Hello,

We run mapping crews in four countries and need an electric survey drone: a fixed-wing aircraft that takes off and lands vertically. Our sites have no runway, often just a 5 m clearing. We would take 300 a year. We fly them and pay for their repairs ourselves.

It should fly survey lines for an hour at 20 m/s. The usual load is our 400 g camera (body 56 x 56 x 46 mm, a 44 mm lens reaching 27 mm below it, four M3 threads on a 46 mm square). Some jobs need up to 1 kg. With the 400 g camera we want a take-off mass of 6.65 kg.

We already own the batteries: six-cell, 22.2 V, 22 Ah, 195 x 64 x 76 mm, 2.05 kg, with QS8 plugs. We also own the transport cases, which are 1,100 mm long inside, and no piece may be longer than that. One person should rig the aircraft in 15 minutes with simple hand keys.

Landings are on firm grass or gravel, sinking at up to 1 m/s. We work in dry weather from 0 to 35 °C, often in full sun and dust.

Things will break. A crew must be able to change a wing, a rotor with its support, or a landing leg on site without touching the rest. Motors, propellers, servos and connectors should be ordinary types that we can buy anywhere.

The price we have in mind is 5,000 euros each, without battery and camera. The builder is a small light-fabrication and model-aircraft shop. Nobody there laminates composites, and it can pay for a few small steel moulds but no large ones.

Regards,
Head of flight operations

---

## What an hour from that battery allows

I size for the 1 kg load. My mass estimate is 7.8 kg, so the weight is 76 N.

- **Hover:** 19 N per rotor. With 356 mm propellers the power is 4 × 19.1 N × 8.9 m/s / 0.55 = 1.24 kW, or 56 A. On 80% of the pack that lasts 19 minutes, so the rotors may only lift and land.
- **Cruise:** at a glide ratio of 10, drag is 7.6 N. 7.6 × 20 / (0.7 × 0.85) = 256 W, about 12 A with the avionics.
- **Gust:** 4 g puts 153 N on each half wing at 0.46 m, or 70 N m. The hanging boom relieves 8 N m of that, so I design for 65 N m.
- **Landing:** 1 m/s, worked out under the legs.

## Hovering and cruising with different propellers

| Question | Option | At the brief's limits | Result |
|---|---|---|---|
| Lift and thrust | Tail-sitter | A 12 m/s gust pushes the upright wing with about 39 N at 0.5 m; it tips over unless its feet stand 0.26 m out | loses |
| | Tilt the front rotors | A 140 mm pitch at 8,700 rpm advances 20 m/s, so hardly any thrust is left at survey speed | loses |
| | Four fixed rotors and a pusher | The pusher's 203 mm pitch advances 30 m/s at 9,000 rpm; costs about 0.26 kg | chosen |
| Skins | Injection moulded | Large steel tools, and 0.85 mm walls over 900 mm | loses |
| | Printed | Each 908 mm panel is joined from pieces, and paid for again on every aircraft | loses |
| | Vacuum-formed | One simple low-pressure tool per skin | chosen |
| Leg anchorage | Printed nylon | About 90 MPa of bearing pressure, twice what nylon stands | loses |
| | Aluminium yoke | The same pressure, about a third of yield | chosen |

## A wing that fits the case

Each wing, from latch tongue to tip, is 1,029 mm long, which gives a span of 2,180 mm. The area is about 0.37 m², so it stalls near 16 m/s at full load.

A 20 x 17 mm carbon joiner carries the root moment: 65,000 / 375 = 173 MPa. It enters each wing by 203 mm. Two blocks, 174 mm apart, pass the load to the spar as 65 / 0.174 = 374 N each. The spar is a 3 mm plywood web between 8 x 1 mm carbon caps.

The 0.85 mm ASA skins would ripple in the sun, because they expand more than the frame. Foam webs leave about 33 mm of flat skin free between supports. It buckles at 3.6 × 2,100 × (0.85/33)² = 5 MPa, reached about 32 K over the bonding temperature.

The undivided fuselage would be 1,137 mm long, so it parts at x 705. Two 8 mm pins locate the tail boom and two slanting M4 screws pull the rings together.

## Rotors that come off as one boom

Each boom carries two motors under open pods, 664 mm apart. The arms are 14 mm carbon tubes. At 33 N the longer one sees 33 × 298 = 9.8 N m, or 84 MPa. A milled block joins both tubes and hangs from the wing by two M5 screws.

| Axis | Needed | Available |
|---|---|---|
| Lift rotor, hover at full load | 0.35 N m | 0.35 rated |
| Lift rotor, full thrust of 29.7 N | 0.54 N m | 0.63 peak |
| Pusher, cruise | 218 W / 785 rad/s = 0.28 N m | 0.45 rated |
| Aileron at 30 m/s | 551 Pa × 0.0149 m² × 0.032 m × 0.5 = 0.13 N m | 0.3 rated |

All five motors drive directly and run in two ball bearings. Full lift is 4 × 29.7 = 119 N, 1.55 times the weight. The mounts are designed for 33 N and the pusher's firewall for 28 N.

## Legs that bend

Each main leg is an 8 mm glass-fibre rod in a hollow fairing, with a stiffness of about 30 N/mm. It stops 3.0 kg: √(30,000 × 3.0) = 300 N, plus 30 N of weight. The stress where it enters its socket is 330 × 89 / 50.3 = 584 MPa, and the rod breaks near 900. The sockets end in one yoke, so the legs' sideways moments meet in metal. A 9 mm plywood frame leads the load into the fuselage's sides. The fin is the rear foot. Glued on, it would cost the whole tail boom when it breaks. So its 5 mm rod slides in the motor ring, and one M4 screw through a boss in its leading edge holds it to a block inside the belly.

## Materials and processes at 300 a year

| Pieces | Material | Process | What it asks of the shape |
|---|---|---|---|
| Fuselage, tail boom, wing, tail and boom skins; hatch | ASA, 0.85 to 1.25 mm | formed in hollow tools, routed | open halves, rounded openings |
| Frames, floor, ribs, spar webs | plywood, 3 mm; gear frame 9 mm | laser | flat, slotted together |
| Tips, nose, fin, joint rings, leg fairings, control surfaces | PA12 | powder printing | hollows left open; ailerons in two halves |
| Root ribs | ASA | filament printing | stands on its joint face |
| Latches; controller frames; sleeve saddles | PA6; PA6-GF30; ASA | injection moulding | 1° draft |
| Boom blocks, hardpoints, motor mounts, firewall, yoke | aluminium 6061-T6 | milling | two set-ups, angled bores in a jig |
| Leg sockets | aluminium 7075-T6 | turning | round |
| Cooling plates | aluminium 6063-T6 | sawn finned profile | constant section |
| Skin webs | foam | die cutting | flat |
| Tubes, rods, spar caps | carbon, glass fibre | bought | stock sections |

The price decides this split. Only pieces needed 1,200 to 1,800 times a year get injection moulds, and those are small.

## Current, heat and plugs

With all motors at their peak the pack gives 4 × 32 + 49 = 177 A, under its 200 A fuse. Twisted 8 AWG leads run to a power board with five XT60 outlets. D-sub plugs with 40 A contacts close by themselves as wings, tail boom and booms go on. The boom plug faces opposite ways on the two sides, so a boom enters only its own wing.

Each lift controller clamps to a finned plate of 213 cm² under the wing. At 0.15 W/K its 8 W warm the plate by 53 K at most, to 88 °C in 35 °C air; the controller's limit must be checked against that. The pitot's two hoses run to a sensor ahead of the camera.

## Building and mending

The plywood skeleton is slotted together, bonded into the right shell and closed with the left. The avionics tray slides in through the hatch. Wings are built on their lower skins and closed with the upper ones.

In the field, the wings slide on and latch. Eight screws hold the rest: two for the tail boom, two for the V-tail and four for the booms, with 3 and 4 mm keys. A leg slides out after one set screw, the fin after one M4 screw. The pusher leaves aft after four radial screws, but its three leads run unbroken to the controller.

## Check against the brief

| Target | Verdict |
|---|---|
| Vertical take-off with 1 kg from a 5 m clearing | Met by calculation: lift is 1.55 times weight, about 1.45 in the thinner air at 35 °C. The 2.18 m span leaves 1.41 m at each side; holding that in wind is to be tested |
| One hour at 20 m/s | To be tested: (17.6 − 3.7 Ah for four minutes of hover) / 12 A = about 70 min |
| 6.65 kg with the 400 g camera | Missed: estimated 7.2 kg, 8% over. Formed skins, cooling plates and the yoke cost mass. To the buyer: is 7.2 kg acceptable, as rotors, wings and legs are sized for 7.8 kg? |
| Owned battery and camera | Met: a 200 x 67 mm bay for the battery, four M3 holes on 46 mm for the camera. Balance with 1 kg isn't shown: 0.6 kg more at x 128 shifts it by about 0.6 × 283 / 7.8 = 22 mm, so trim and the front motors' load must be worked out |
| 1,100 mm case | Met: longest piece 1,029 mm |
| Landing at 1 m/s | Met by calculation on both main legs: 584 of about 900 MPa. Open for one leg first: stopping all 6.0 kg gives 483 N and 855 MPa, too near breaking. Its true share and the rear foot's load must be calculated, then drop-tested |
| 0 to 35 °C, sun, dust | To be tested: bonded at 20 °C, the skins stay flat to about 52 °C; if the sun heats them further, they must be bonded warmer. The motor bearings have only shields; if dust passes, sealed ones must replace them |
| Rigging in 15 minutes | To be tested: eight screws, two keys |
| Repair on site | Met for boom, main legs and rear foot. Missed for the pusher, whose leads need plugs. Missed for the wing: its boom must be moved to the new one, by two screws. To the buyer: will that do, or should spare wings carry their own boom, at the cost of two more rotors? |
| Ordinary bought parts | Met: motors, propellers, servos and connectors are ordinary. A 13 inch pusher propeller would pass 169 − 165 = 4 mm over the floor, and need a motor with a Hall index sensor and a controller that parks it, both less common types. The 11 inch one clears the floor by 169 − 140 = 29 mm without them; its climb and current are to be tested |
| 300 a year, 5,000 euros | Not costed, which must be done before release; formed skins, laser-cut plywood and few moulds serve it |

Weak spots still open:

- The stall near 16 m/s leaves modest room below survey speed. A 45° bank raises it to 19 m/s, so the autopilot is set to bank by 30° at most, where the wing stalls at 16 / √cos 30° = 17.2 m/s, and to start the lift rotors below 18 m/s. The stall speed must be measured first.
- Hover at full load uses the lift motors' whole continuous rating, and a 22 mm forward shift of the balance adds 22 / 332 = 7% at the front ones. If they overheat at 35 °C, larger ones are needed.
- The pusher's tip passes 29 mm over the floor. The autopilot stops it before every landing, but a blade that stops upright can still touch longer grass or a stone. To the buyer: how high is your grass? Above 29 mm, legs and fin must be longer.

design.py (build123d, millimetres) builds the pieces and their assembly, and ends with product, the parts list, where each made piece names the folder of its shop programs. Its other words: bodies: what moves as one, the first standing still; joins: how the copies of a body hold; joints: a tree, each at 0 in the pose drawn; stops: copies that meet at the end of a range; loops: pins that close a linkage; springs: their two ends; cables: drawn only; order: each copy with the way it comes from, and how far; show: about six seconds of the product at work; yearly: how many are made in a year; spec: the ratings, loads, sizes and flows of such a product; drives: what moves each axis; tools: tool points with their payload; balances: it walks, flies, swims or balances. Part 1 of 5:

FILE: design.py
"""Electric VTOL survey aeroplane: four lift rotors under two booms, a pusher, ailerons and a V-tail.

x runs aft from the nose, z up from the floor, the left wing lies at -y. Of a pair, copy 1 is the left one.
"""

import functools
import math
from bisect import bisect
from collections import namedtuple

from build123d import *


# ---------------------------------------------------------------- skins and bonds
HULL_WALL, CONE_WALL, BOOM_WALL, SKIN = 1.25, 1.0, 1.0, 0.85
SEAM = 0.09  # half the glue line between two skins
GLUE = 0.19  # glue line between a skin and what is bonded to it
FILLED = 0.25  # more, for filled epoxy, where a skin is deeply drawn: over the back of a rib, at the top and bottom of a frame
PLY = 3
TAPE, TAPE_GAP = (14, 0.2), 0.17  # width and thickness of the glass strip that laps a seam from inside; its glue line
ROUTED = 1.6  # inside corners of routed openings

# ---------------------------------------------------------------- fuselage
# x, half width, bottom, top, height of the widest line, fullness (2 is an ellipse)
HULL = [(x, half, low, high, (low + high) / 2, 2.3) for x, half, low, high in [
    (5, 1.5, 155, 159), (7, 4.8, 150.5, 163.5), (14, 9.5, 143.5, 171), (34, 17.5, 132.5, 186), (72, 29, 120, 207), (130, 43, 108, 230),
    (200, 53, 101, 246), (280, 58, 99, 255), (360, 59, 101, 253), (460, 56, 106, 242), (570, 48, 115, 227), (680, 40, 126, 213),
    (780, 34, 136, 202), (880, 30, 142, 195), (980, 27, 144, 193), (1080, 25, 145, 193)]]
NOSE_TIP, NOSE_SEAM, TAIL_JOINT, HULL_END = HULL[0][0], 54, 705, HULL[-1][0]
HATCH_FOOT, HATCH_SLOPE, HATCH_LENGTH, HATCH_CORNER, HATCH_GAP = (68, 0, 168), 8, 251, 14, 0.5
HATCH_SCREW = (293, 37)  # x, y of the two screws of the rear hoop
CATCH_X, CATCH_Z, CATCH_TRAVEL, KNOB_D, BOLT_D = 323, 245, 5, 17, 6
VENT_X, VENT_Z, VENT_PITCH, VENT_LEAN, VENT = 965, 169, 9, 30, (17, 4)
GNSS_X, GNSS_D, ANTENNA_X = 487, 38, 688
PITOT_X, PITOT_Z, PITOT_TIP, PITOT_TOP, PITOT_D, PITOT_BEND = 22, 126, -28, 152, 4, 8
PITOT_NOSE, PITOT_LINER, STATIC_HOLES, STATIC_Z = 4, 2, (1, 30), 155  # static holes: diameter, distance from the tip
LEG_FOOT, LEG_TOP = (229, 116, 6), (273, 17, 117)  # two points on the leg's rod
LEG_ROD_D, LEG_ROD, LEG_SCREW = 8, 153, (132, 8)  # the set screw: place along the rod, length
LEG_SOCKET, SOCKET_BORE, SOCKET_CHAMFER = (11.9, 127, 154.5), 8.1, 0.5  # diameter, from, to along the rod; it ends in the yoke, under the battery's closed floor
GEAR_BLOCK, GEAR_PEG, YOKE, YOKE_BORE, YOKE_HOLE = (234, 259), (252, 8), (259, 282, 37), 12, (110.5, 11)  # x, diameter; from, to, half width; height, diameter
# along the rod, leading edge, trailing edge, thickness: of the fairing, and of the room in it
LEG, LEG_ROOM = [(7, -6.5, 11, 10.6), (155, -8.5, 17, 15)], [(25, -5.3, 8, 8.9), (118, -6.6, 11.5, 11.7)]
FIN_ROD_X, FIN_ROD = 1005, (5, 28, 188)  # diameter, from and to which height
FIN_SCREW, FIN_BLOCK = (904, 126, 25), (899.5, 910, 16)  # x, height at which its head bears, length; from, to, half width
# z, leading edge, trailing edge, thickness
FIN = [(156, 866, 1040, 24), (139, 892, 1034, 16), (120, 917, 1033, 13), (97, 940, 1035, 12), (60, 967, 1045, 10),
       (30, 988, 1053, 8.5), (12, 1004, 1058, 7.5), (4, 1018, 1060, 6.5), (0, 1033, 1059, 5)]
SADDLE = [(846, 4, 184, 194, 190, 2.5), (864, 13, 180, 200, 191, 2.7), (886, 19, 177, 205, 194, 3), (910, 21, 176, 205.5, 195, 3.2),
          (970, 20, 176, 205.5, 195, 3.2), (1025, 17, 178, 205.5, 196, 3), (1050, 12, 182, 204, 196, 2.7), (1066, 5, 186, 198, 193, 2.5)]

FLOOR_Z, FLOOR_HALF, REAR_HALF = 121, 32.5, 27
CAMERA_FRAME_X, HATCH_FRAME_X, MAIN_FRAME_X, REAR_FRAME_X, TAIL_FRAME_X, FIREWALL_X = 170, 362, 443, 531, 896, 1037
FRAME_WIDTH = 9
# The gear frame leads a landing from the yoke up into the fuselage's sides, and a rail under each edge of the hatch's opening keeps that edge straight
GEAR_FRAME, GEAR_NECK = (9, 14), 26  # thickness, depth under the skin; half width of the floor where the two are halved
RAIL_WIDTH, RAIL_DROP, RAIL_REBATE = 8, 7.5, 5  # the rail's middle lies so far under the hatch's edge; height of its rebate in the gear frame
CAMERA_X, CAMERA_DECK_Z, CAMERA, LENS, WINDOW_D = 128, 133, (56, 56, 46), (44, 27), 40
CAMERA_DAMPERS, CAMERA_SCREWS = (68, 36), (46, 46)
BATTERY_X, BATTERY, STRAP_X, STRAP = 174, (195, 64, 76), (222, 302), (20, 1.2)
TRAY_X, TRAY_SCREW, TRAY_PLAY, WING_TIE = 373, (379, -14), 0.5, (181, 190)  # the tray slides forward and lifts out through the hatch
AUTOPILOT_X, AUTOPILOT = 501, (54, 39, 18)
GEL_PAD, GEL_PADS = (12, 12, 10), (42, 27)  # size, pitch; 49 g on four times 0.6 N/mm swing at 35 Hz, a third of the rotors' speed in hover
# The power board lies at the front of the tray: within reach from the hatch, and 120 mm from the compass
BOARD_X, BOARD, BOARD_HOLES, STANDOFF = 428, (84, 68, 2), [(x, y) for x in (-15, 37) for y in (-26, 26)], 10
BATTERY_PADS, BATTERY_HOLE, PILOT_PLUG, REGULATOR_PLUG = (3, 6.25), 5.5, (19, -28), (20, 26)  # on the board: x, y
OUTLETS, XT60, XT60_PINS = [(-31, 12.5 * k) for k in range(-2, 3)], (15.6, 8.2, 16, 24), (7.2, 4.5)  # length, width, height, mated height; pitch, hole
INLET_Z, INLET, INLET_HOLES = 225, (27, 14, 17), 36  # QS8: width, height, length behind the frame
RECEIVER, RADIO, SENSOR = ((505, -26.5), (30, 8, 18)), ((499, 26.5), (50, 10, 22)), ((80, 0), (16, 16, 9))  # place, size
REGULATOR, SENSOR_PORTS = ((448, 0), (17, 43, 7.5)), (-3, 3)
SENSOR_SPIGOT, PITOT_SLEEVE = (2.5, 4), (4.2, 12)  # diameter and length of each; the sleeve joins the liner to the spigot
DAMPER = (8, 10)  # diameter, height
CARRIER = 1.52  # aluminium carrier plates
FIREWALL, FIREWALL_LUG, FIREWALL_BOSS, FIREWALL_HUB, FIREWALL_CORNER = 3, (8, 7, 15, 22.8), 4.2, 12, 2.2  # lug: length, width, from and to which radius
MOTOR_RING, RING_WALL, RING_SCREW_X, RING_SEAT = (999.5, FIREWALL_X + FIREWALL), 1.1, FIREWALL_X - 3.5, 24  # the screws' heads bear at that radius
SHELF_Z, SHELF_END, CRUISE_ESC_X, CRUISE_ESC = 153, 998, 955, (60, 28, 12)
SADDLE_OPENING, SADDLE_FLOOR, BRIDGE = (906, 1012), 190, 9  # with the saddle off, the pusher's controller comes out
RING = 14  # length of the rim of each ring of the tail joint
TAIL_PINS, TAIL_PIN, PIN_BORE = (141, 196), (8, 64), 8.03  # heights; diameter, length; reamed in the front ring
# Two M4 screws slant up from the belly and draw the rings face to face with 460 N (0.25 N m each). The joint stays shut to 8.5 N m tail down,
# 4 g, and to 26 N m tail up; the latches hold the tail while they are driven
DRAW, DRAW_ANGLE, DRAW_GRIP, DRAW_LENGTH, DRAW_WAY = (17, 148.5), 40, 7, 20, 8  # y and z in the joint; the grip is that of each ring
TAIL_LATCH_Z, TAIL_PLUG_Z = 176, 168
NOSE_SCREW_Z, NOSE_PEGS, NOSE_WAY, TONGUE_Z = 176, ((-13, 166), (13, 166)), (146, 20), 192

# ---------------------------------------------------------------- wing and tail panels
# A station: y, leading edge, chord, then for the upper and the lower side: height, where it lies, length of the flat run.
Panel = namedtuple("Panel", "root tip slopes flap flap_from servo_y throws")
EDGE = 1  # half the thickness of a trailing edge
WING = Panel((72, 0, 230, (23, 69, 48), (10.5, 28, 176)), (980, 97, 121, (12.5, 36, 48), (6, 15, 93)), (0.19, 0.05), 32, 510, 745, (22, 28))
TAIL = Panel((22, 7, 154, (9, 42, 84), (9, 42, 84)), (280, 90, 84, (5, 24, 40), (5, 24, 40)), (0.08, 0.08), 30, 22, 97, (28, 20))
WING_ORIGIN, INCIDENCE = (340, 0, 185), 2.9
TAIL_ORIGIN, DIHEDRAL = (892, 0, 206), 10.5
ROOT_Y, TIP_Y = WING.root[0], WING.tip[0]
# y, leading edge, trailing edge, rise, share of the panel's thickness; the tips are bonded caps
WING_TIP = [(980, 97, 218, 0, 1), (1000, 100, 218, 0.3, 0.97), (1020, 106, 220, 2, 0.9), (1040, 120, 224, 6, 0.76), (1058, 142, 231, 12, 0.57),
            (1072, 171, 238, 18, 0.38), (1083, 207, 246, 24.5, 0.2), (1090, 241, 253, 29, 0.06)]
TAIL_TIP = [(280, 90, 174, 0, 1), (294, 96, 175, 0.3, 0.95), (306, 107, 179, 1.8, 0.82), (317, 127, 185, 5, 0.6), (327, 158, 193, 10, 0.32),
            (334, 189, 200, 15, 0.1)]
ROOT_BLEND = [(40, 9), (50, 4.2), (60, 1.3), (72, 0)]  # y, growth of the section toward the fuselage
BOOM_Y, BOOM_SCREWS = 340, (397, 502)
TAIL_SCREWS = (921, 993)
WING_LATCHES, LATCH = (42, 165), (50, 19, 6.5)  # chordwise places; length, width, depth
BARB, BARB_X, LATCH_PLAY = 1.4, -4, 0.4  # the barb catches by 1.2 and can sink by 1.7

SPIGOT = 10
SPAR_AT, CAP = 0.25, (8, 1)  # share of the chord; width and thickness of a cap
JOINER, JOINER_D, SLEEVE_D, SLEEVE_END = (89, 6.3), 20, 22, 278
REAR_JOINER, REAR_JOINER_D, REAR_JOINER_END = (183, 3.2), 8, 120
ROOT_RIB, ROOT_PLUG = 8, (128.5, 5)
# Two blocks tie the sleeve to the spar. 4 g, 65 N m at the root, put 380 N on each: 0.4 MPa on its glue, and 5 MPa of shear in the unslotted web
ROOT_BLOCK, SLEEVE_BLOCK, BLOCK_BACK = 100, (240, 280), JOINER[0] + SLEEVE_D / 2 + 1.4
SLEEVE_SADDLE_X, SLEEVE_SADDLE, GLUE_CHANNEL = 91, (12, 68, 3.2), (7, 0.4)  # under the sleeve: width, length, height; width, depth
BLOCK_WEB = 1.4  # the web that runs on from the sleeve block to the boom rib
HARDPOINT, BOOM_SPIGOT, SPIGOT_BORE = 14, (9.9, 12), (10, 12.5)
TENON, SPIGOT_SLOT = (6.5, 11), 1  # heights of the tenons that stand in the boom ribs; the rear spigot's bore is so much longer than wide
RIBS = (170, 246, BOOM_Y - (HARDPOINT + PLY) / 2 - 0.1, BOOM_Y + (HARDPOINT + PLY) / 2 + 0.1, WING.flap_from - 2, 690, 850)
# Webs between the skins, x and y of each end. With the sleeve's saddles and block they leave 33 mm of flat skin free, which buckles at 5 MPa,
# 32 K over its bonding temperature. Their foam is rigid PMI
WEB = 3
WEBS = {"Inner front web": ((130, 100), (130, 312)), "Inner middle web": ((163, 130), (163, RIBS[2] - 1.6)), "Inner rear web": ((196, 82), (194, RIBS[2] - 1.6)),
        "Outer front web": ((114, RIBS[3] + 1.7), (131, RIBS[5] - 1.7)), "Outer middle web": ((150, RIBS[3] + 1.7), (157, RIBS[5] - 1.7)),
        "Outer rear web": ((187, RIBS[3] + 1.6), (187, RIBS[4] - 1.6)), "Tip web": ((146, 762), (153, 969))}
# Each lift controller has a finned plate of its own, which stands 3 mm off the skin. Its 213 cm2 shed 0.15 W/K or more in still air:
# the controller's 8 W warm it by 29 K in five minutes of hover and by 53 K at most, less in the air that the rotors draw along the wing
LIFT_ESC, LIFT_ESC_X, LIFT_ESC_Y = (22, 44, 8), (115, 146.5), (208, 287)  # size; places for the front and the rear motor
COOLER, COOLER_FINS, COOLER_GAP, COOLER_SCREWS = (84, 61.3, 1.3), (8, 8.6, 1.1, 12), 3, (17, 51.6)  # fins: number, pitch, thickness, height
HEAT_PAD = 0.8  # a pad of 1 mm, as the frame's bridge squeezes it
ESC_FRAME, ESC_FLANGE, ESC_BRIDGE = (25.2, 57.6, 2.5), (33, 63, 1), (16, 2.2)  # length, width, height in the wing; outside the skin; width, thickness
ESC_HOLLOW = (11, 3.2, 3.8)
TAIL_ROD, TAIL_ROD_D, TAIL_RIB = ((41, 8), (111, 292)), 6, 160  # chordwise and spanwise places of its ends
TAIL_PLUG_X, TAIL_SEAT_Z = 957, 196
HINGE_STRIP, HINGE_GAP, FLAP_WALL, END_GAP = (13, 0.3), 0.6, 0.85, 2
AILERON_TONGUE = (8, 18, 15, 3)  # from and to which x behind the hinge; length in the other half, and in its own
PUSHROD, SERVO_SHAFT, SERVO_ARM, SERVO_SCREWS = 50, 3.5, 12.5, ((-8, -43), (20, 8))
LINK_Z = SERVO_SHAFT - SERVO_ARM
# D-subminiature, IEC 60807: pitch of the screw holes, lengths of flange, front and rear shell, places of the power and the signal contacts
Dsub = namedtuple("Dsub", "holes flange front back power signal")
DSUB_PITCH, DSUB_MATED, DSUB_BACK, DSUB_PLAY, DSUB_CUP = 6.85, 6.5, 10.7, 0.35, (4.8, 7)  # the rear shell's width and its play; solder cups: diameter, length
DB_9W4 = Dsub(47, 53, 38.4, 41.3, (-14, -7.5, 7.5, 14), ((-1.4, -2.8), (-1.4, 0), (-1.4, 2.8), (1.4, -1.4), (1.4, 1.4)))
DC_8W8 = Dsub(63.5, 69.3, 54.8, 57.7, tuple(DSUB_PITCH * (3.5 - k) for k in range(8)), ())  # its two front contacts are spare
# One such plug carries both motors of a boom, and mates as the boom is hung on its spigots. The wide side of its D faces the same way
# from the fuselage on both sides, so a boom enters its own wing only.
PHASE_X, PHASE_D, PHASE_SCREW = 459, 2.9, (2.5, 6)  # 16 AWG silicone wire; diameter and length of the plug's screws
HOLDER, HOLDER_TENON = (71, 3, 7), 20  # of the wing's socket: length, height, height of its ends; length of its tenons
PHASE_WAY, SERVO_WAY = (443, 487, 8), (461, 189, 6)  # in the boom ribs: from and to which x, height; x, z, diameter

# ---------------------------------------------------------------- booms and rotors
ROTOR_X, POD_RISE = (79, 743), 2.6  # the rear pods stand a little higher
MOTOR_Z, LIFT_PCD, PROP_HOLES = 159.5, 25, 12
LIFT_MOTOR, CRUISE_MOTOR, CRUISE_PCD, CRUISE_Z = (45, 32), (42, 42), 30, 169  # diameter and length of each motor
POD_OPEN_Z = 138
POD = [(-57, 1.5, 143, 147, 145, 2.2), (-55, 6.5, 138.5, 150.5, 145, 2.2), (-47, 14, 133, 157, 145, 2.4), (-33, 21.5, 129, 162.5, 145, 2.6),
       (-17, 25.7, 127, 166, 145, 2.6), (0, 27, 126, 167, 145.5, 2.6), (17, 25.5, 127, 167.2, 147, 2.6), (33, 20.7, 132, 167, 150, 2.6),
       (49, 14.5, 140, 166.5, 153, 2.4), (66, 10.8, 144.7, 166, 155, 2.1), (86, 10, 145.85, 165.85, 155.85, 2)]
BOOM = [*[(ROTOR_X[0] + x, *rest) for x, *rest in POD],
        (210, 10, 147.3, 167.3, 157.3, 2), (260, 10, 148.9, 168.9, 158.9, 2), (310, 10.2, 150.5, 173, 161, 2.1), (345, 11, 151.5, 179, 163.5, 2.6), (370, 12.5, 152, 184, 165, 3.4),
        (440, 13, 151.5, 185, 165, 3.6), (520, 12.5, 152, 181, 164, 3.4), (545, 11.5, 152, 176, 163, 2.8), (568, 10.2, 151.3, 171.8, 161.4, 2.1),
        (590, 10, 150.6, 170.6, 160.6, 2), (620, 10, 149.65, 169.65, 159.65, 2),
        *[(ROTOR_X[1] - x, half, low + POD_RISE, high + POD_RISE, mid + POD_RISE, n) for x, half, low, high, mid, n in POD[::-1]]]
TUBE_D, TUBE_SLOPE, TUBE_START, TUBE_DROP, TUBE_SOCKET = 14, 1.85, 29, 5.5, 31
BLOCK_TOP, BLOCK, BLOCK_OVERHANG, BLOCK_POCKET = 172, 17.5, (20, 30), (13.5, 15.5)  # width and depth of the pockets
BLOCK_POCKETS = [(412, 423), (PHASE_X - DC_8W8.back / 2 - DSUB_PLAY, PHASE_X + DC_8W8.back / 2 + DSUB_PLAY)]
MOUNT_PLATE, MOUNT_BODY = (33, 3), (25, 46, 17)  # diameter, thickness; from, to, width and height
TUBE_PLAY, MOUNT_WAY, BLOCK_WAY = 0.1, 12, (8, 2)  # a tube is ground so far under its bore; the leads' ways beyond it: diameter, drop
TUBE_PIN, TUBE_PINS = (2, 16), (8, 20)  # diameter, length; from the pod end and from the wing end of a tube. They set each rotor upright within 0.5 degrees
PIN_DROP = 4  # the pins cross under the tube's axis, and leave 9 mm for the three leads, which bundle to 6.3
GUIDE, GUIDE_Z = (3.5, 17.4, 9.4, 4.3, 0.9), -2.8  # lead guide: length of its plug, radius at which it ends, its window, its floor; height of the leads under the mount
GUIDE_ARM, GUIDE_PAD = 1.4, 1.2  # thickness of the guide's two arms, and of the pads by which they hold the pod
COLLARS, COLLAR = (84, 118), (17.56, 10, 1.78)  # from the pod end of a tube; diameter, length, wall
# radius, chord, thickness, lead of the middle of the chord
LIFT_BLADE = [(14, 15, 3.6, 0), (24, 17, 3.4, 0), (38, 29, 3, -1), (54, 36, 2.7, -2), (80, 33, 2.3, -2), (110, 27, 1.9, -1.5), (140, 20, 1.5, -1),
              (166, 14, 1.2, -1), (178, 8, 0.9, -2)]
CRUISE_BLADE = [(5, 13, 7, 0), (20, 15, 6.5, 0), (36, 20, 5, 0), (55, 24, 3.8, 0), (81, 22, 2.8, 0), (106, 17, 2, 0), (127, 12, 1.4, 0), (140, 7, 1, 0)]
# The pusher runs only in the air. However it stops, it clears the floor by 29 mm; 13 inches would leave 4 mm
LIFT_PITCH, CRUISE_PITCH, LIFT_HUB, CRUISE_HUB = 140, 203, 4, 11  # 14 x 5.5 and 11 x 8 inch
CAMBER = 0.035  # of the blades, as a share of the chord
ROTOR_ANGLES, PUSHER_ANGLE = (-2, 6, 1, 2), 103  # front left, front right, rear left, rear right

UP, DOWN = (Align.CENTER, Align.CENTER, Align.MIN), (Align.CENTER, Align.CENTER, Align.MAX)


# ================================================================ streamlined bodies
def read(rows, x):
    """The row at x, on curves that pass through the given rows and never overshoot them."""
    k = min(max(bisect([row[0] for row in rows], x) - 1, 0), len(rows) - 2)

    def slope(i, j):
        near = rows[max(i - 1, 0):i + 2]
        (g, p), (h, q) = [(b[0] - a[0], (b[j] - a[j]) / (b[0] - a[0])) for a, b in (near[:2], near[-2:])]
        return 3 * (g + h) / ((2 * h + g) / p + (h + 2 * g) / q) if p * q > 0 else 0

    a, b = rows[k], rows[k + 1]
    h = b[0] - a[0]
    t = (x - a[0]) / h
    return [(1 + 2 * t) * (1 - t) ** 2 * a[j] + t * (1 - t) ** 2 * h * slope(k, j) + t * t * (3 - 2 * t) * b[j] + t * t * (t - 1) * h * slope(k + 1, j)
            for j in range(1, len(a))]


def oval(rows, x, depth=0.0, filled=0.0):
    """Half width, bottom, top, widest line and fullness at x, so deep under the surface."""
    row, before, after = read(rows, x), read(rows, x - 0.1), read(rows, x + 0.1)
    inward = [depth * math.hypot(1, (b - a) / 0.2) for a, b in zip(before[:3], after[:3])]
    return row[0] - inward[0], row[1] + inward[1] + filled, row[2] - inward[2] - filled, row[3], row[4]


def hull_y(x, z, depth=0.0):
    half, low, high, mid, n = oval(HULL, x, depth)
    return half * (1 - (abs(z - mid) / (high - mid)) ** n) ** (1 / n)


def hull_z(x, y, depth=0.0):
    half, low, high, mid, n = oval(HULL, x, depth)
    return mid + (high - mid) * (1 - (abs(y) / half) ** n) ** (1 / n)


def girth(rows, x, depth, count, foot=0.0, filled=0.0):
    """Points round the section at x, from its bottom by way of +y."""
    half, low, high, mid, n = oval(rows, x, depth, filled)
    points = []
    for k in range(count):
        c, s = math.sin(k * math.pi / 14), -math.cos(k * math.pi / 14)
        r = (abs(c) ** n + abs(s) ** n) ** (-1 / n)
        points.append(Vector(x, foot + (half - foot) * r * c, mid + r * s * (high - mid if s > 0 else mid - low)))
    return points


def ring(rows, x, depth=0.0, filled=0.0):
    return Wire([Edge.make_spline(girth(rows, x, depth, 28, 0, filled), periodic=True, parameters=list(range(29)))])


def arch(rows, x, depth=0.0):
    """The right half of a section, from glue line to glue line."""
    points = girth(rows, x, depth, 15, SEAM)
    return Edge.make_spline(points, [Vector(0, way * (points[1].Y - SEAM), 0) for way in (1, -1)], parameters=list(range(15)), scale=False)


def lines(*points):
    return [Edge.make_line(a, b) for a, b in zip(points, points[1:])]


def stations(rows, x0, x1, step):
    """Places from x0 to x1, evenly spaced along the outline."""
    fine = [x0 + (x1 - x0) * k / 800 for k in range(801)]
    sizes = [read(rows, x)[:3] for x in fine]
    run = [0.0]
    for a, b in zip(sizes, sizes[1:]):
        run.append(run[-1] + math.hypot(fine[1] - x0, max(abs(v - u) for u, v in zip(a, b))))
    count = max(round(run[-1] / step), 3)
    return [x0, *(fine[bisect(run, run[-1] * k / count)] for k in range(1, count)), x1]


def body(rows, x0, x1, depth=0.0, step=30, filled=0.0):
    return Solid.make_loft([ring(rows, x, depth, filled) for x in stations(rows, x0, x1, step)])


def half_body(rows, x0, x1, depth=0.0, skirt=1.0, step=30):
    """The right half of a body, carried on past the middle by the skirt."""
    sections = []
    for x in stations(rows, x0, x1, step):
        curve = arch(rows, x, depth)
        a, b, back = curve @ 0, curve @ 1, Vector(0, -SEAM - skirt, 0)
        sections.append(Wire([curve, *lines(b, b + back, a + back, a)]))
    return Solid.make_loft(sections)


def half_shell(x0, x1, wall):
    """The right half of the hull's skin, open at both ends."""
    sections = []
    for x in stations(HULL, x0, x1, 18):
        outer, inner = arch(HULL, x), arch(HULL, x, wall)
        sections.append(Wire([outer, *lines(outer @ 1, inner @ 1), inner, *lines(inner @ 0, outer @ 0)]))
    return Solid.make_loft(sections)


def seam_tape(rows, x0, x1, wall, side, width=TAPE[0]):
    """A strip inside the upper (1) or lower (-1) seam of a body, half on each shell."""
    def across(x, depth):
        half, low, high, mid, n = oval(rows, x, depth)
        rise = (high if side > 0 else low) - mid
        return Edge.make_spline([Vector(x, y := width * k / 6, mid + rise * (1 - (abs(y) / half) ** n) ** (1 / n)) for k in range(-3, 4)], parameters=list(range(7)))

    sections = []
    for x in stations(rows, x0, x1, 18):
        outer, inner = across(x, wall + TAPE_GAP), across(x, wall + TAPE_GAP + TAPE[1])
        sections.append(Wire([outer, *lines(outer @ 1, inner @ 1), inner, *lines(inner @ 0, outer @ 0)]))
    return Solid.make_loft(sections)


def frame_face(x, wall, filled=FILLED):
    """A frame's outline, taken at the face where the hull is smaller."""
    at = min((x, x + PLY), key=lambda u: sum(oval(HULL, u)[0:3:2]) - oval(HULL, u)[1])
    return Face(ring(HULL, at, wall + GLUE, filled).translate((x - at, 0, 0)))


def brick(xs, ys, zs):
    return Solid.make_box(xs[1] - xs[0], ys[1] - ys[0], zs[1] - zs[0], Plane((xs[0], ys[0], zs[0])))


def peg(d, start, end):
    way = Vector(end) - Vector(start)
    return Solid.make_cylinder(d / 2, way.length, Plane(start, z_dir=way))


def front_view(x):
    """A sketch plane across the aircraft: its x is y, its y is z."""
    return Plane.YZ.offset(x)


def side_view(y=0.0):
    """A sketch plane along the aircraft: its x is x, its y is z."""
    return Plane.XZ.offset(-y)


def flip(place):
    """The place of the same piece on the other side."""
    (x, y, z), (a, b, c) = place.position, place.orientation
    return Location((x, -y, z), (-a, b, -c))


def both(*places):
    return [side for place in places for side in (flip(place), place)]


def at(place, x=0.0, y=0.0, z=0.0):
    return (place * Pos(x, y, z)).position


def corners(size):
    return [(i * size[0] / 2, j * size[1] / 2) for i in (-1, 1) for j in (-1, 1)]


def on_circle(d, count=4, start=45):
    return [(d / 2 * math.cos(a := math.radians(start + k * 360 / count)), d / 2 * math.sin(a)) for k in range(count)]


# ================================================================ aerofoils
def between(panel, y, root, tip):
    return root + (tip - root) * (y - panel.root[0]) / (panel.tip[0] - panel.root[0])


def leading(panel, y):
    return between(panel, y, panel.root[1], panel.tip[1])


def trailing(panel, y):
    return leading(panel, y) + between(panel, y, panel.root[2], panel.tip[2])


def flank(panel, y, side, depth=0.0, foot=0.0, end=0.0, filled=0.0):
    """Control points of the upper (1) or lower (-1) side at y: nose, back and flat run, so deep under the surface."""
    slope, ends = panel.slopes[side < 0], []
    for span, le, chord, *sides in (panel.root, panel.tip):
        high, crest, flat = sides[side < 0]
        nose, edge, stop = depth + filled, EDGE - depth * math.hypot(1, slope), max(end, depth)
        top, run = high - nose, edge + slope * flat - filled * (flat > chord / 2) / 2
        points = [(nose, foot), (nose, top / 2), (0.42 * crest + 0.4 * nose, top), (crest, top),
                  (chord - flat - (top - run) / slope, top), (chord - flat, run), (chord - stop, edge + slope * stop)]
        ends.append([Vector(le + x, span, side * z) for x, z in points])
    points = [between(panel, y, a, b) for a, b in zip(*ends)]
    return [points[:4], points[3:6], points[5:]]


def curves(polygons, warp=lambda p: p):
    return [Edge.make_bezier(*map(warp, p)) if len(p) > 2 else Edge.make_line(*map(warp, p)) for p in polygons]


def skin_z(panel, x, y, side, depth=0.0):
    """Height of a panel's surface over its chord plane."""
    polygon = next(p for p in flank(panel, y, side, depth) if x <= p[-1].X or len(p) == 2)
    low, high = 0.0, 1.0
    for _ in range(20):
        t, points = (low + high) / 2, polygon
        while len(points) > 1:
            points = [a + (b - a) * t for a, b in zip(points, points[1:])]
        low, high = (t, high) if points[0].X < x else (low, t)
    return points[0].Z


def foil(panel, y, depth=0.0, end=0.0, warp=lambda p: p, filled=0.0):
    upper, lower = (flank(panel, y, side, depth, 0, end, filled) for side in (1, -1))
    return Wire(curves([*upper, [upper[2][1], lower[2][1]], *(p[::-1] for p in lower[::-1])], warp))


def foil_body(panel, y0, y1, depth=0.0, end=0.0, filled=0.0):
    return Solid.make_loft([foil(panel, y, depth, end, filled=filled) for y in (y0, y1)], ruled=True)


def root_blend(depth=0.0, end=0.0, short=0.0):
    """The wing's root section, flaring into the fuselage."""
    chord = WING.root[2]
    return Solid.make_loft([foil(WING, ROOT_Y, depth, end, lambda p: Vector(p.X + grown * (3.5 * p.X / chord - 1.2), y - short, p.Z * (1 + grown / 18)))
                            for y, grown in ROOT_BLEND])


def panel_skin(panel, side):
    """The upper or lower skin of a panel, from root to tip."""
    sections = []
    for y in (panel.root[0] + GLUE, panel.tip[0] - GLUE):
        outer, inner = flank(panel, y, side, 0, SEAM), flank(panel, y, side, SKIN, SEAM)
        a, b = outer[2][1], inner[2][1]
        heel, toe = Vector(a.X, y, side * SEAM), Vector(b.X, y, side * SEAM)
        sections.append([*outer, [a, heel], [heel, toe], [toe, b], *(p[::-1] for p in inner[::-1]), [inner[0][0], outer[0][0]]])
    sides = [Face.make_surface_from_curves(*curves([a, b])) if len(a) > 2 else Face(Wire.make_polygon([*a, *b[::-1]])) for a, b in zip(*sections)]
    return Solid(Shell([*sides, *(Face(Wire(curves(section))) for section in sections)]))


def tip_body(panel, rows, wall=0.0):
    """A swept, upturned tip; with a wall, the room inside it, which leaves the nose twice as thick."""
    y0, le0, chord0 = panel.tip[:3]
    sections = []
    for y, le, te, rise, share in rows:
        def warp(p):
            edge = math.copysign(min(abs(p.Z), EDGE), p.Z)
            return Vector(le + wall + (p.X - le0) / chord0 * (te - le - wall), y, rise + edge + (p.Z - edge) * share)
        sections.append(foil(panel, y0, wall / share ** 2, 24 * wall / share, warp, wall / 6))
    return Solid.make_loft(sections)


def lens(le, te, thick, z):
    """A level, symmetrical strut section with a rounded trailing edge."""
    half = [(0.02, 0.38), (0.1, 0.75), (0.3, 1), (0.55, 0.86), (0.8, 0.52), (0.97, 0.2)]
    points = [(0, 0), *half, (1, 0), *((u, -v) for u, v in half[::-1])]
    return Wire([Edge.make_spline([Vector(le + u * (te - le), v * thick / 2, z) for u, v in points], periodic=True, parameters=list(range(15)))])


def blade(rows, pitch, hand):
    """One propeller blade along +x that pulls toward +z; hand 1 turns anticlockwise."""
    shape = [[(0.5, 0), (0.5, 0.9), (-0.05, 0.85), (-0.5, 0.06)], [(-0.5, 0.06), (-0.5, -0.12)], [(-0.5, -0.12), (-0.1, -0.35), (0.5, -0.7), (0.5, 0)]]
    sections = []
    for r, chord, thick, lead in rows:
        share = min((r - rows[0][0]) / (rows[2][0] - rows[0][0]) * 0.8, 1)
        a = math.atan(pitch / (2 * math.pi * r)) * share
        c, s = math.cos(a), math.sin(a)

        def warp(p):
            along, up = p[0] * chord, (p[1] - 0.12) * thick + 2.25 * CAMBER * chord * share * (abs(p[0]) < 0.5)
            return Vector(r, hand * (lead + along * c - up * s), along * s + up * c)
        sections.append(Wire(curves(shape, warp)))
    return Solid.make_loft(sections)


# ================================================================ places (of a pair, the right one)
WING_AT = Location(WING_ORIGIN, (0, INCIDENCE, 0))
TAIL_AT = Location(TAIL_ORIGIN, (DIHEDRAL, 0, 0))
HATCH_AT = Location(HATCH_FOOT, (0, -HATCH_SLOPE, 0))
RAIL_AT = HATCH_AT * Pos(0, 0, -RAIL_DROP)
BOOM_AT = Pos(0, BOOM_Y, 0)
INSIDE = SKIN + GLUE
FLOOR_TOP = FLOOR_Z + PLY
TRAY_TOP = FLOOR_TOP + PLY


def aimed(origin, z_way, x_way=(1, 0, 0)):
    z_way = Vector(z_way).normalized()
    return Plane(origin, x_dir=Vector(x_way) - z_way * z_way.dot(Vector(x_way)), z_dir=z_way).location


def swept(panel):
    return math.degrees(math.atan(trailing(panel, 1) - trailing(panel, 0)))


def lean(panel, side):
    return math.degrees(math.atan(panel.slopes[side < 0]))


def hinge_line(panel, y, z=0.0):
    return Location((trailing(panel, y) - panel.flap, y, z), (0, 0, -swept(panel)))


def hinge_at(panel):
    """y along the hinge, in the middle of its strip; x aft under the upper skin."""
    height = EDGE + panel.slopes[0] * panel.flap - (INSIDE + HINGE_STRIP[1] / 2) * math.hypot(1, panel.slopes[0])
    return hinge_line(panel, panel.flap_from, height) * Rot(0, lean(panel, 1), 0)


def flap_length(panel):
    return panel.tip[0] - panel.flap_from - 2 * END_GAP


def horn_at(panel):
    """On the underside, below the hinge."""
    return hinge_line(panel, panel.servo_y, -EDGE - panel.slopes[1] * panel.flap) * Rot(0, -lean(panel, -1), 0)


def servo_at(panel):
    return horn_at(panel) * Pos(-PUSHROD, 0, 0)


def spar_x(y):
    return leading(WING, y) + SPAR_AT * (trailing(WING, y) - leading(WING, y))


def cap_z(y, side):
    """The outer face of a spar cap."""
    return side * min(abs(skin_z(WING, spar_x(y) + way * CAP[0] / 2, y, side, INSIDE + between(WING, y, FILLED, 0))) for way in (-1, 1))


def former(panel, y0, y1, end, wall=0.0):
    """What fits inside a panel's skins; with a wall."""
    return foil_body(panel, y0, y1, INSIDE + wall, end, FILLED)


def wing_latch_at(x):
    y = ROOT_Y + LATCH[0] / 2
    across = (skin_z(WING, x + 8, y, 1) - skin_z(WING, x - 8, y, 1)) / 16
    along = (skin_z(WING, x, ROOT_Y + LATCH[0], 1) - skin_z(WING, x, ROOT_Y, 1)) / LATCH[0]
    return aimed((x, ROOT_Y, skin_z(WING, x, ROOT_Y, 1)), (-across, -along, 1), (0, 1, along))


def hull_top_at(x, y):
    """On the upper skin, z along its normal."""
    z = hull_z(x, y)
    return aimed((x, y, z), (z - hull_z(x + 1, y), hull_z(x, y - 0.5) - hull_z(x, y + 0.5), 1))


def boom_screw_z(x, offset=0.0, depth=0.0):
    """Height of the wing's upper skin near a boom screw."""
    chordwise = at(WING_AT.inverse(), x + offset, BOOM_Y, WING_ORIGIN[2] + 10).X
    return at(WING_AT, chordwise, BOOM_Y, skin_z(WING, chordwise, BOOM_Y, 1, depth)).Z


def hardpoint_heights(x):
    """Of its square body and of its neck, over the boom block."""
    shoulder = min(boom_screw_z(x, way * HARDPOINT / 2, INSIDE) for way in (-1, 1)) - 0.6
    return math.floor(2 * (shoulder - BLOCK_TOP)) / 2, math.ceil(2 * (boom_screw_z(x) + 0.8 - BLOCK_TOP)) / 2


def tail_screw_z(x):
    return round(TAIL_ORIGIN[2] + TAIL_VALLEY + skin_z(TAIL, x - TAIL_ORIGIN[0], TAIL.root[0] / 2, 1) + 0.6, 1)


TAIL_VALLEY = TAIL.root[0] / 2 * math.sin(math.radians(DIHEDRAL))
SPAR_ENDS = (ROOT_Y + ROOT_RIB + 0.3, TIP_Y - SPIGOT - 0.5)
SPAR_WAY = Vector(spar_x(1) - spar_x(0), 1, 0)
SPAR_LENGTH = (SPAR_ENDS[1] - SPAR_ENDS[0]) * SPAR_WAY.length
SPAR_PLACE = Plane((spar_x(SPAR_ENDS[0]), SPAR_ENDS[0], 0), x_dir=SPAR_WAY).location
CAP_PLACES = [SPAR_PLACE * Location((0, 0, cap_z(SPAR_ENDS[0], side) - side * CAP[1] / 2),
                                    (0, math.degrees(math.atan2(cap_z(SPAR_ENDS[0], side) - cap_z(SPAR_ENDS[1], side), SPAR_LENGTH)), 0)) for side in (-1, 1)]
WING_LATCH_PLACES = [wing_latch_at(x) for x in WING_LATCHES]
TAIL_LATCH_SLOPE = (hull_y(TAIL_JOINT + LATCH[0], TAIL_LATCH_Z) - hull_y(TAIL_JOINT, TAIL_LATCH_Z)) / LATCH[0]
TAIL_LATCH_AT = aimed((TAIL_JOINT, hull_y(TAIL_JOINT, TAIL_LATCH_Z) - 0.7, TAIL_LATCH_Z), (-TAIL_LATCH_SLOPE, 1, 0))
ROOT_PLUG_AT = aimed((ROOT_PLUG[0], ROOT_Y + 0.1, ROOT_PLUG[1]), (0, -1, 0), (0, 0, 1))
TAIL_PLUG_AT = aimed((TAIL_JOINT, 0, TAIL_PLUG_Z), (-1, 0, 0), (0, 0, 1))
MATED = Location((0, 0, DSUB_MATED + 2), (180, 0, 0))  # a socket, from its plug
PHASE_PLUG_AT = aimed((PHASE_X, 0, BLOCK_TOP), (0, 0, 1), (0, 1, 0))  # on a boom
HOLDER_Z = (PHASE_PLUG_AT * MATED).position.Z
DRAW_AT = Location((TAIL_JOINT, *DRAW), (0, -90 - DRAW_ANGLE, 0))  # z runs forward and down, to the screw's head
LEG_WAY = Vector(LEG_TOP) - Vector(LEG_FOOT)
LEG_AT = aimed(LEG_FOOT, LEG_WAY)
TAIL_ROD_WAY = Vector(TAIL_ROD[1]) - Vector(TAIL_ROD[0])
TAIL_ROD_AT = aimed((*TAIL_ROD[0], 0), TAIL_ROD_WAY)
HATCH_SCREW_AT = hull_top_at(*HATCH_SCREW)
GNSS_AT = Location((GNSS_X, 0, round(hull_z(GNSS_X, 0) + 3.5, 1)))
ANTENNA_AT = hull_top_at(ANTENNA_X, 0)
KNOB_Z = round(hull_z(CATCH_X, 0) + 0.4, 1)
COOLER_PLACES = [Location((x, y, skin_z(WING, x, y, -1)), (0, -lean(WING, -1), 0)) for x, y in zip(LIFT_ESC_X, LIFT_ESC_Y)]  # on the lower skin
MOUNT_PLACES = [Location((ROTOR_X[0], 0, MOTOR_Z)), Location((ROTOR_X[1], 0, MOTOR_Z + POD_RISE), (0, 0, 180))]
TUBE_AT = Location((TUBE_START, 0, -TUBE_DROP), (0, 90 - TUBE_SLOPE, 0))  # on a mount; z runs toward the wing
BLOCK_ENDS = (BOOM_SCREWS[0] - BLOCK_OVERHANG[0], BOOM_SCREWS[1] + BLOCK_OVERHANG[1])
TUBE_LENGTHS = [abs(end - x) - TUBE_START + TUBE_SOCKET for end, x in zip(BLOCK_ENDS, ROTOR_X)]
LIFT_MOTORS = both(*[BOOM_AT * place for place in MOUNT_PLACES])  # front left, front right, rear left, rear right
LIFT_ROTORS = [Pos(place.position) * Rot(0, 0, angle) for place, angle in zip(LIFT_MOTORS, ROTOR_ANGLES)]
CRUISE_AT = Location((FIREWALL_X + FIREWALL, 0, CRUISE_Z), (0, -90, 0))
STATOR_AT, PUSHER_AT = CRUISE_AT * Rot(0, 0, 45), CRUISE_AT * Rot(0, 0, PUSHER_ANGLE)
RING_SCREWS = [aimed((RING_SCREW_X, y, CRUISE_Z + z), (0, y, z)) for y, z in on_circle(2 * RING_SEAT)]
CAMERA_AT = Location((CAMERA_X, 0, CAMERA_DECK_Z + PLY + DAMPER[1]))  # the undersides of the carriers and of the board
AUTOPILOT_AT = Location((AUTOPILOT_X, 0, TRAY_TOP + GEL_PAD[2]))
BOARD_AT = Location((BOARD_X, 0, TRAY_TOP + STANDOFF))
INLET_AT = Location((HATCH_FRAME_X + PLY, 0, INLET_Z))
OUTLET_PLACES = [BOARD_AT * Pos(x, y, BOARD[2]) for x, y in OUTLETS]  # two for the left wing, one for the tail, two for the right wing


# ================================================================ pockets that several pieces share
def dsub_holes(size):
    return [(0, -size.holes / 2), (0, size.holes / 2)]


def dsub_seat(place, sunk=False, size=DB_9W4):
    """Window and pilot holes for a D-sub; sunk: with the recess that takes the mated pair."""
    long, wide = size.back / 2 + DSUB_PLAY, DSUB_BACK / 2 + DSUB_PLAY
    cuts = [brick((-wide, wide), (-long, long), (-25, 0.5)), *(peg(1.7, (x, y, 0.5), (x, y, -6.5)) for x, y in dsub_holes(size))]
    return [place * cut for cut in cuts + [brick((-6.6, 6.6), (-27, 27), (0, 12))] * sunk]


def latch_seat(place):
    half = LATCH[1] / 2 + 0.1
    return [place * brick((-2, LATCH[0] + 6), (-half, half), (-LATCH[2] - 0.1, 6)), place * brick((-2, 36), (-6.6, 6.6), (-LATCH[2] - 1.7, 0))]


def keeper(place, roof):
    """The slot for a latch's tongue, and the recess that its barb springs into."""
    return [place * brick((-12, 2), (-6.6, 6.6), (-LATCH[2] - 1.9, -3.3)), place * brick((-12, BARB_X + LATCH_PLAY), (-6.6, 6.6), (-4, roof))]


# ================================================================ fuselage
def hatch_outline(gap):
    """The hatch from the side."""
    with BuildSketch() as outline:
        with Locations((-gap, -gap)):
            Rectangle(HATCH_LENGTH + 2 * gap, 90, align=Align.MIN)
        low = outline.vertices().group_by(Axis.Y)[0].sort_by(Axis.X)
        fillet(low[1], HATCH_CORNER + gap)
        if gap:
            fillet(outline.vertices().group_by(Axis.Y)[0].sort_by(Axis.X)[0], ROUTED)
    return outline.sketch


def fuselage_openings():
    """From the side: the hatch, the joiners' holes and the window for the wing's leads."""
    with BuildSketch() as openings:
        with Locations(Location(HATCH_FOOT[::2], HATCH_SLOPE)):
            add(hatch_outline(HATCH_GAP))
        with Locations(Location(WING_ORIGIN[::2], -INCIDENCE)):
            with Locations(JOINER):
                Circle(SLEEVE_D / 2 + 0.3)
            with Locations(REAR_JOINER):
                Circle(REAR_JOINER_D / 2 + 0.4)
            with Locations(ROOT_PLUG):
                RectangleRounded(45, 15, 3)
    return openings.sketch


# Drilled: place on the skin, direction, diameter
FUSELAGE_HOLES = [((CAMERA_X, 0, 100), (0, 0, 1), WINDOW_D), ((CATCH_X + CATCH_TRAVEL / 2, 0, 258), (0, 0, -1), 10), ((GNSS_X, 0, 243), (0, 0, -1), 8),
                  ((ANTENNA_X - 6, 0, 217), (0, 0, -1), 4), (tuple(at(LEG_AT, z=LEG_SOCKET[1] + 3)), tuple(LEG_WAY.normalized()), YOKE_BORE + 0.4),
                  (tuple(at(DRAW_AT, z=42)), tuple(at(DRAW_AT, z=-1) - DRAW_AT.position), DRAW_WAY + 0.4)]
HOLE_DEPTH = 20


@functools.cache
def make_fuselage_right():
    with BuildPart() as part:
        add(half_shell(NOSE_SEAM + SEAM, TAIL_JOINT - SEAM, HULL_WALL))
        extrude(side_view() * fuselage_openings(), 80, both=True, mode=Mode.SUBTRACT)
        add([peg(d, start, Vector(start) + Vector(way) * HOLE_DEPTH) for start, way, d in FUSELAGE_HOLES], mode=Mode.SUBTRACT)
    return part.part


def make_fuselage_left():
    return mirror(make_fuselage_right(), Plane.XZ)


def under_hatch(depth):
    """The hull, so deep under its skin, in the hatch's own coordinates."""
    return body(HULL, 40, 340, depth, 20).transform_shape(Matrix(HATCH_AT.inverse().wrapped.Transformation()))


HATCH_HOLES = [HATCH_AT.inverse() * place for place in both(HATCH_SCREW_AT)]


def make_hatch():
    with BuildPart() as part:
        extrude(side_view() * hatch_outline(0), 80, both=True)
        add(under_hatch(0), mode=Mode.INTERSECT)
        add(under_hatch(HULL_WALL), mode=Mode.SUBTRACT)
        with Locations(*HATCH_HOLES):
            Cylinder(1.2, 8, mode=Mode.SUBTRACT)
    return part.part


def hoop_legs(x0, x1):
    """Two tabs that reach down inside the fuselage and centre the hatch."""
    y = min(hull_y(p.X, p.Z, HULL_WALL) for p in (at(HATCH_AT, x, 0, z) for x in (x0, x1) for z in (-5, 4))) - 0.35
    return [brick((x0, x1), ys, (-5, 4)) for ys in ((y - 2.5, y), (-y, 2.5 - y))]


def make_front_hoop():
    tongue = HATCH_AT.inverse() * brick((NOSE_SEAM + 0.7, 72), (-4, 4), (TONGUE_Z - 3.2, TONGUE_Z - 0.2))
    with BuildPart() as part:
        add(brick((1.5, 7.5), (-50, 50), (0.2, 60)))
        add(under_hatch(HULL_WALL + GLUE), mode=Mode.INTERSECT)
        add(under_hatch(HULL_WALL + 5), mode=Mode.SUBTRACT)
        add([tongue, brick((2, 7), (-3.5, 3.5), (23, 33)), *hoop_legs(2, 7)])
    return part.part


def make_rear_hoop():
    x = HATCH_HOLES[0].position.X
    with BuildPart() as part:
        add(brick((x - 4, x + 4), (-70, 70), (0.2, 70)))
        add(under_hatch(HULL_WALL + 6.5), mode=Mode.SUBTRACT)
        add(brick((x - 3, HATCH_LENGTH - 1), (-6, 6), (37, 70)))
        add(under_hatch(HULL_WALL + GLUE), mode=Mode.INTERSECT)
        add(hoop_legs(x - 3.5, x + 3.5))
        add(HATCH_AT.inverse() * peg(BOLT_D + 0.3, (CATCH_X - 20, 0, CATCH_Z), (CATCH_X, 0, CATCH_Z)), mode=Mode.SUBTRACT)
        with Locations(*HATCH_HOLES):
            Cylinder(0.85, 7.2, align=DOWN, mode=Mode.SUBTRACT)
    return part.part


BOLT_ENDS, BOLT_CHAMFERS, SPRING_LENGTH, STEM_D = (-17.5, 13), (2, 0.3), 17, 4  # from the knob


def make_catch_body():
    x1 = CATCH_X + BOLT_ENDS[1] + SPRING_LENGTH
    with BuildPart() as part:
        add(brick((CATCH_X - 10, HATCH_FRAME_X - 0.05), (-6, 6), (CATCH_Z - 5, 270)))
        add(body(HULL, 290, 380, HULL_WALL + GLUE, filled=FILLED), mode=Mode.INTERSECT)
        add(peg(BOLT_D + 0.3, (CATCH_X - 12, 0, CATCH_Z), (x1, 0, CATCH_Z)), mode=Mode.SUBTRACT)
        with BuildSketch(Plane.XY.offset(CATCH_Z)):
            with Locations((CATCH_X + CATCH_TRAVEL / 2, 0)):
                RectangleRounded(CATCH_TRAVEL + STEM_D + 0.04, STEM_D + 0.4, 1)
        extrude(amount=15, mode=Mode.SUBTRACT)
    return part.part


def make_catch_bolt():
    with BuildPart() as part:
        with Locations((0, 0, BOLT_ENDS[0])):
            Cylinder(BOLT_D / 2, BOLT_ENDS[1] - BOLT_ENDS[0], align=UP)
        ends = part.edges().filter_by(GeomType.CIRCLE).sort_by(Axis.Z)
        chamfer(ends[0], BOLT_CHAMFERS[0])
        chamfer(part.edges().filter_by(GeomType.CIRCLE).sort_by(Axis.Z)[-1], BOLT_CHAMFERS[1])
        Cylinder(1.5, 2 * BOLT_D, rotation=(0, 90, 0), mode=Mode.SUBTRACT)  # M3
    return part.part


KNOB_STEM, KNOB_THREAD, KNOB_HEAD, KNOB_CHAMFERS = round(KNOB_Z - CATCH_Z - BOLT_D / 2, 1), 5.5, 3, (0.4, 0.8)

KNOB_RELIEF = (2.3, 1.1)


def make_catch_knob():
    with BuildPart() as part:
        Cylinder(KNOB_D / 2, KNOB_HEAD, align=UP)
        chamfer(part.edges().sort_by(Axis.Z)[-1], KNOB_CHAMFERS[1])
        Cylinder(STEM_D / 2, KNOB_STEM, align=DOWN)
        Cylinder(KNOB_RELIEF[0] / 2, KNOB_STEM + KNOB_RELIEF[1], align=DOWN)
        with Locations((0, 0, -KNOB_STEM - KNOB_RELIEF[1])):
            Cylinder(1.5, KNOB_THREAD - KNOB_RELIEF[1], align=DOWN)  # M3
        chamfer(part.edges().sort_by(Axis.Z)[0], KNOB_CHAMFERS[0])
    return part.part


CATCH_SPRING = (5.5, 0.5, 10, 24)  # outside, wire, coils, free length


def make_catch_spring():
    return tube(CATCH_SPRING[0], CATCH_SPRING[0] - 2 * CATCH_SPRING[1], SPRING_LENGTH)


def make_nose_cone():
    """The pitot opens into a chamber: static air leaves by the nipple, and the liner is sealed in the roof."""
    x = NOSE_SEAM - 0.05
    with BuildPart() as part:
        add(body(HULL, NOSE_TIP, x, step=7))
        add(body(HULL, NOSE_TIP + 3, x - 2, 1.2, 7), mode=Mode.SUBTRACT)
        add(peg(9, (x - 9, 0, NOSE_SCREW_Z), (x - 1, 0, NOSE_SCREW_Z)))
        add(peg(7, (PITOT_X, 0, oval(HULL, PITOT_X - 3.5)[1] + 0.8), (PITOT_X, 0, STATIC_Z + 5)))
        add(peg(2.8, (PITOT_X, 0, STATIC_Z), (PITOT_X + 9, 0, STATIC_Z)))
        with BuildSketch(front_view(x)):
            with Locations(*NOSE_PEGS):
                Circle(2)
        extrude(amount=5)
        chamfer(part.edges().filter_by(GeomType.CIRCLE).group_by(Axis.X)[-1], 0.6)
        add([peg(5, (x - 8, 0, NOSE_SCREW_Z), (x + 1, 0, NOSE_SCREW_Z)), peg(NOSE_WAY[1], (x - 3, 0, NOSE_WAY[0]), (x + 1, 0, NOSE_WAY[0])),
             peg(1.2, (PITOT_X, 0, STATIC_Z), (PITOT_X + 10, 0, STATIC_Z))], mode=Mode.SUBTRACT)
        for d, top in ((PITOT_D + 0.15, PITOT_TOP), (PITOT_D - 0.6, STATIC_Z + 2), (PITOT_LINER + 0.1, STATIC_Z + 6)):
            add(peg(d, (PITOT_X, 0, PITOT_Z), (PITOT_X, 0, top)), mode=Mode.SUBTRACT)
    return part.part


def make_nose_ring():
    with BuildPart() as part:
        add(body(HULL, NOSE_SEAM - 0.05, NOSE_SEAM + 7.5, HULL_WALL + GLUE))
        add(body(HULL, NOSE_SEAM + 2.5, NOSE_SEAM + 12, HULL_WALL + 1.8), mode=Mode.SUBTRACT)
        with BuildSketch(front_view(NOSE_SEAM)):
            with Locations(*NOSE_PEGS):
                Circle(2.15)
            with Locations((0, NOSE_SCREW_Z)):
                Circle(2.25)
            with Locations((0, NOSE_WAY[0])):
                Circle(NOSE_WAY[1] / 2)
            with Locations((0, TONGUE_Z - 3.5)):
                Rectangle(8.6, 7)
        extrude(amount=3, both=True, mode=Mode.SUBTRACT)
    return part.part


PITOT_WALL, PITOT_CHAMFERS = 0.5, (0.8, 0.2)


def make_pitot():
    with BuildPart() as part:
        with BuildLine(Plane.XZ) as path:
            FilletPolyline((PITOT_TIP + PITOT_NOSE, PITOT_Z), (PITOT_X, PITOT_Z), (PITOT_X, PITOT_TOP), radius=PITOT_BEND)
        with BuildSketch(front_view(PITOT_TIP + PITOT_NOSE)):
            with Locations((0, PITOT_Z)):
                Circle(PITOT_D / 2)
                Circle(PITOT_D / 2 - PITOT_WALL, mode=Mode.SUBTRACT)
        sweep(path=path.line)
        with Locations((PITOT_TIP + STATIC_HOLES[1], 0, PITOT_Z)):
            Cylinder(STATIC_HOLES[0] / 2, 2 * PITOT_D, rotation=(90, 0, 0), mode=Mode.SUBTRACT)
    return part.part


PITOT_SPIGOT = PITOT_D - 2 * PITOT_WALL - 0.05


def make_pitot_tip():
    """It closes the tube round the liner, which takes the total pressure."""
    with BuildPart() as part:
        Cylinder(PITOT_D / 2, PITOT_NOSE, align=DOWN)
        Cylinder(PITOT_SPIGOT / 2, PITOT_NOSE, align=UP)
        for end, size in zip((0, -1), PITOT_CHAMFERS):
            chamfer(part.edges().filter_by(GeomType.CIRCLE).sort_by(Axis.Z)[end], size)
        Cylinder(PITOT_LINER / 2, 2 * PITOT_NOSE, mode=Mode.SUBTRACT)
    return part.part


def make_back_tape():
    with BuildPart() as part:
        add(seam_tape(HULL, HATCH_FRAME_X + 2 * PLY, TAIL_JOINT - 42, HULL_WALL, 1))
        add(peg(9, (GNSS_X, 0, 220), (GNSS_X, 0, 250)), mode=Mode.SUBTRACT)
    return part.part


def make_belly_tape():
    return seam_tape(HULL, CAMERA_X + WINDOW_D / 2 + 2, TAIL_JOINT - 42, HULL_WALL, -1)


# ---------------------------------------------------------------- frames and decks, all
TAB = 30
PLAY = 0.2


def make_camera_frame():
    with BuildPart() as part:
        extrude(frame_face(CAMERA_FRAME_X, HULL_WALL - 0.04, filled=0.05), PLY, dir=(1, 0, 0))
        split(bisect_by=Plane.XY.offset(178), keep=Keep.BOTTOM)
        with BuildSketch(front_view(CAMERA_FRAME_X)):
            with Locations((0, FLOOR_Z + PLY / 2), (0, CAMERA_DECK_Z + PLY / 2)):
                Rectangle(TAB + PLAY, PLY + PLAY)
            with Locations((-37, 156), (37, 156)):
                Circle(5)
            with Locations((0, 158)):
                RectangleRounded(50, 26, 10)
        extrude(amount=PLY, mode=Mode.SUBTRACT)
    return part.part


def ring_frame(x, sill_half, bar=None):
    """A ring whose sill carries the floor, with or without a cross bar between two heights."""
    with BuildPart() as room:
        extrude(Face(ring(HULL, x, FRAME_WIDTH)), PLY, dir=(1, 0, 0))
        split(bisect_by=Plane.XY.offset(FLOOR_TOP + PLAY / 2), keep=Keep.TOP)
        add(brick((x, x + PLY), (-sill_half - PLAY / 2, sill_half + PLAY / 2), (FLOOR_Z - PLAY / 2, FLOOR_TOP + 15)))
        if bar:
            add(brick((x, x + PLY), (-70, 70), bar), mode=Mode.SUBTRACT)
    with BuildPart() as part:
        extrude(frame_face(x, HULL_WALL), PLY, dir=(1, 0, 0))
        add(room.part, mode=Mode.SUBTRACT)
    return part.part


def make_hatch_frame():
    with BuildPart() as part:
        add(ring_frame(HATCH_FRAME_X, FLOOR_HALF, (INLET_Z - 10, 260)))
        with BuildSketch(front_view(HATCH_FRAME_X)):
            with Locations((0, INLET_Z - 5)):  # open below, so that the inlet goes in and out with its leads on
                Rectangle(INLET[0] + 0.6, INLET[1] + 10.6)
            with Locations((0, INLET_Z)):
                with GridLocations(INLET_HOLES, 0, 2, 1):
                    Circle(1.7)
        extrude(amount=PLY, mode=Mode.SUBTRACT)
    return part.part


def make_main_frame():
    with BuildPart() as part:
        add(ring_frame(MAIN_FRAME_X, REAR_HALF, WING_TIE))
        add(brick((MAIN_FRAME_X, MAIN_FRAME_X + PLY), (-FLOOR_HALF, FLOOR_HALF), (FLOOR_TOP - 0.2, FLOOR_TOP + 15)), mode=Mode.SUBTRACT)
    return part.part


def make_rear_frame():
    return ring_frame(REAR_FRAME_X, TAB / 2, (TRAY_TOP + 0.3, TRAY_TOP + 7))


def along_rail(x, z):
    """How far along a hatch rail a line so high over its middle reaches x."""
    return (x - at(RAIL_AT, z=z).X) / math.cos(math.radians(HATCH_SLOPE))


def rail_y(along):
    """A hatch rail's outer edge, taken at the face where the hull is narrower."""
    return min(hull_y(p.X, p.Z, HULL_WALL + GLUE) for p in (at(RAIL_AT, along, 0, z) for z in (-PLY / 2, PLY / 2)))


def make_hatch_rail():
    """It runs from the camera frame to the hatch frame. The left one is the right one turned over."""
    start, end = along_rail(CAMERA_FRAME_X + PLY + PLAY / 2, PLY / 2), along_rail(HATCH_FRAME_X - PLAY / 2, -PLY / 2)
    edge = [(along, rail_y(along)) for along in (start + (end - start) * k / 8 for k in range(9))]
    with BuildPart() as part:
        with BuildSketch(Plane.XY.offset(-PLY / 2)):
            with BuildLine():
                outer, inner = Spline(*edge), Spline(*[(along, y - RAIL_WIDTH) for along, y in edge])
                Line(outer @ 0, inner @ 0)
                Line(outer @ 1, inner @ 1)
            make_face()
        extrude(amount=PLY, dir=(0, 0, 1))
    return part.part


def make_gear_frame():
    """A U behind the yoke, halved with the floor. Battery and tray pass between its arms, whose ends are rebated for the rails."""
    x, (thick, depth) = YOKE[1], GEAR_FRAME
    along = along_rail(x, -PLY / 2)
    seat, lip = at(RAIL_AT, along, 0, -PLY / 2).Z - PLAY / 2, rail_y(along) - RAIL_WIDTH - PLAY / 2
    with BuildPart() as room:
        extrude(Face(ring(HULL, x, depth)), thick, dir=(1, 0, 0))
        split(bisect_by=Plane.XY.offset(FLOOR_TOP), keep=Keep.TOP)
        with BuildSketch(front_view(x)):
            with Locations((0, FLOOR_TOP)):
                RectangleRounded(2 * (FLOOR_HALF + 1), 15, 1, align=(Align.CENTER, Align.MIN))
            with Locations((0, FLOOR_Z + PLY / 2)):
                Rectangle(2 * GEAR_NECK + PLAY, PLY + PLAY)
        extrude(amount=thick)
    with BuildPart() as part:
        extrude(frame_face(x, HULL_WALL, FILLED + GLUE / 2), thick, dir=(1, 0, 0))
        split(bisect_by=Plane.XY.offset(seat + RAIL_REBATE), keep=Keep.BOTTOM)
        add(room.part, mode=Mode.SUBTRACT)
        add([brick((x, x + thick), ys, (seat, seat + RAIL_REBATE)) for ys in ((-70, -lip), (lip, 70))], mode=Mode.SUBTRACT)
    return part.part
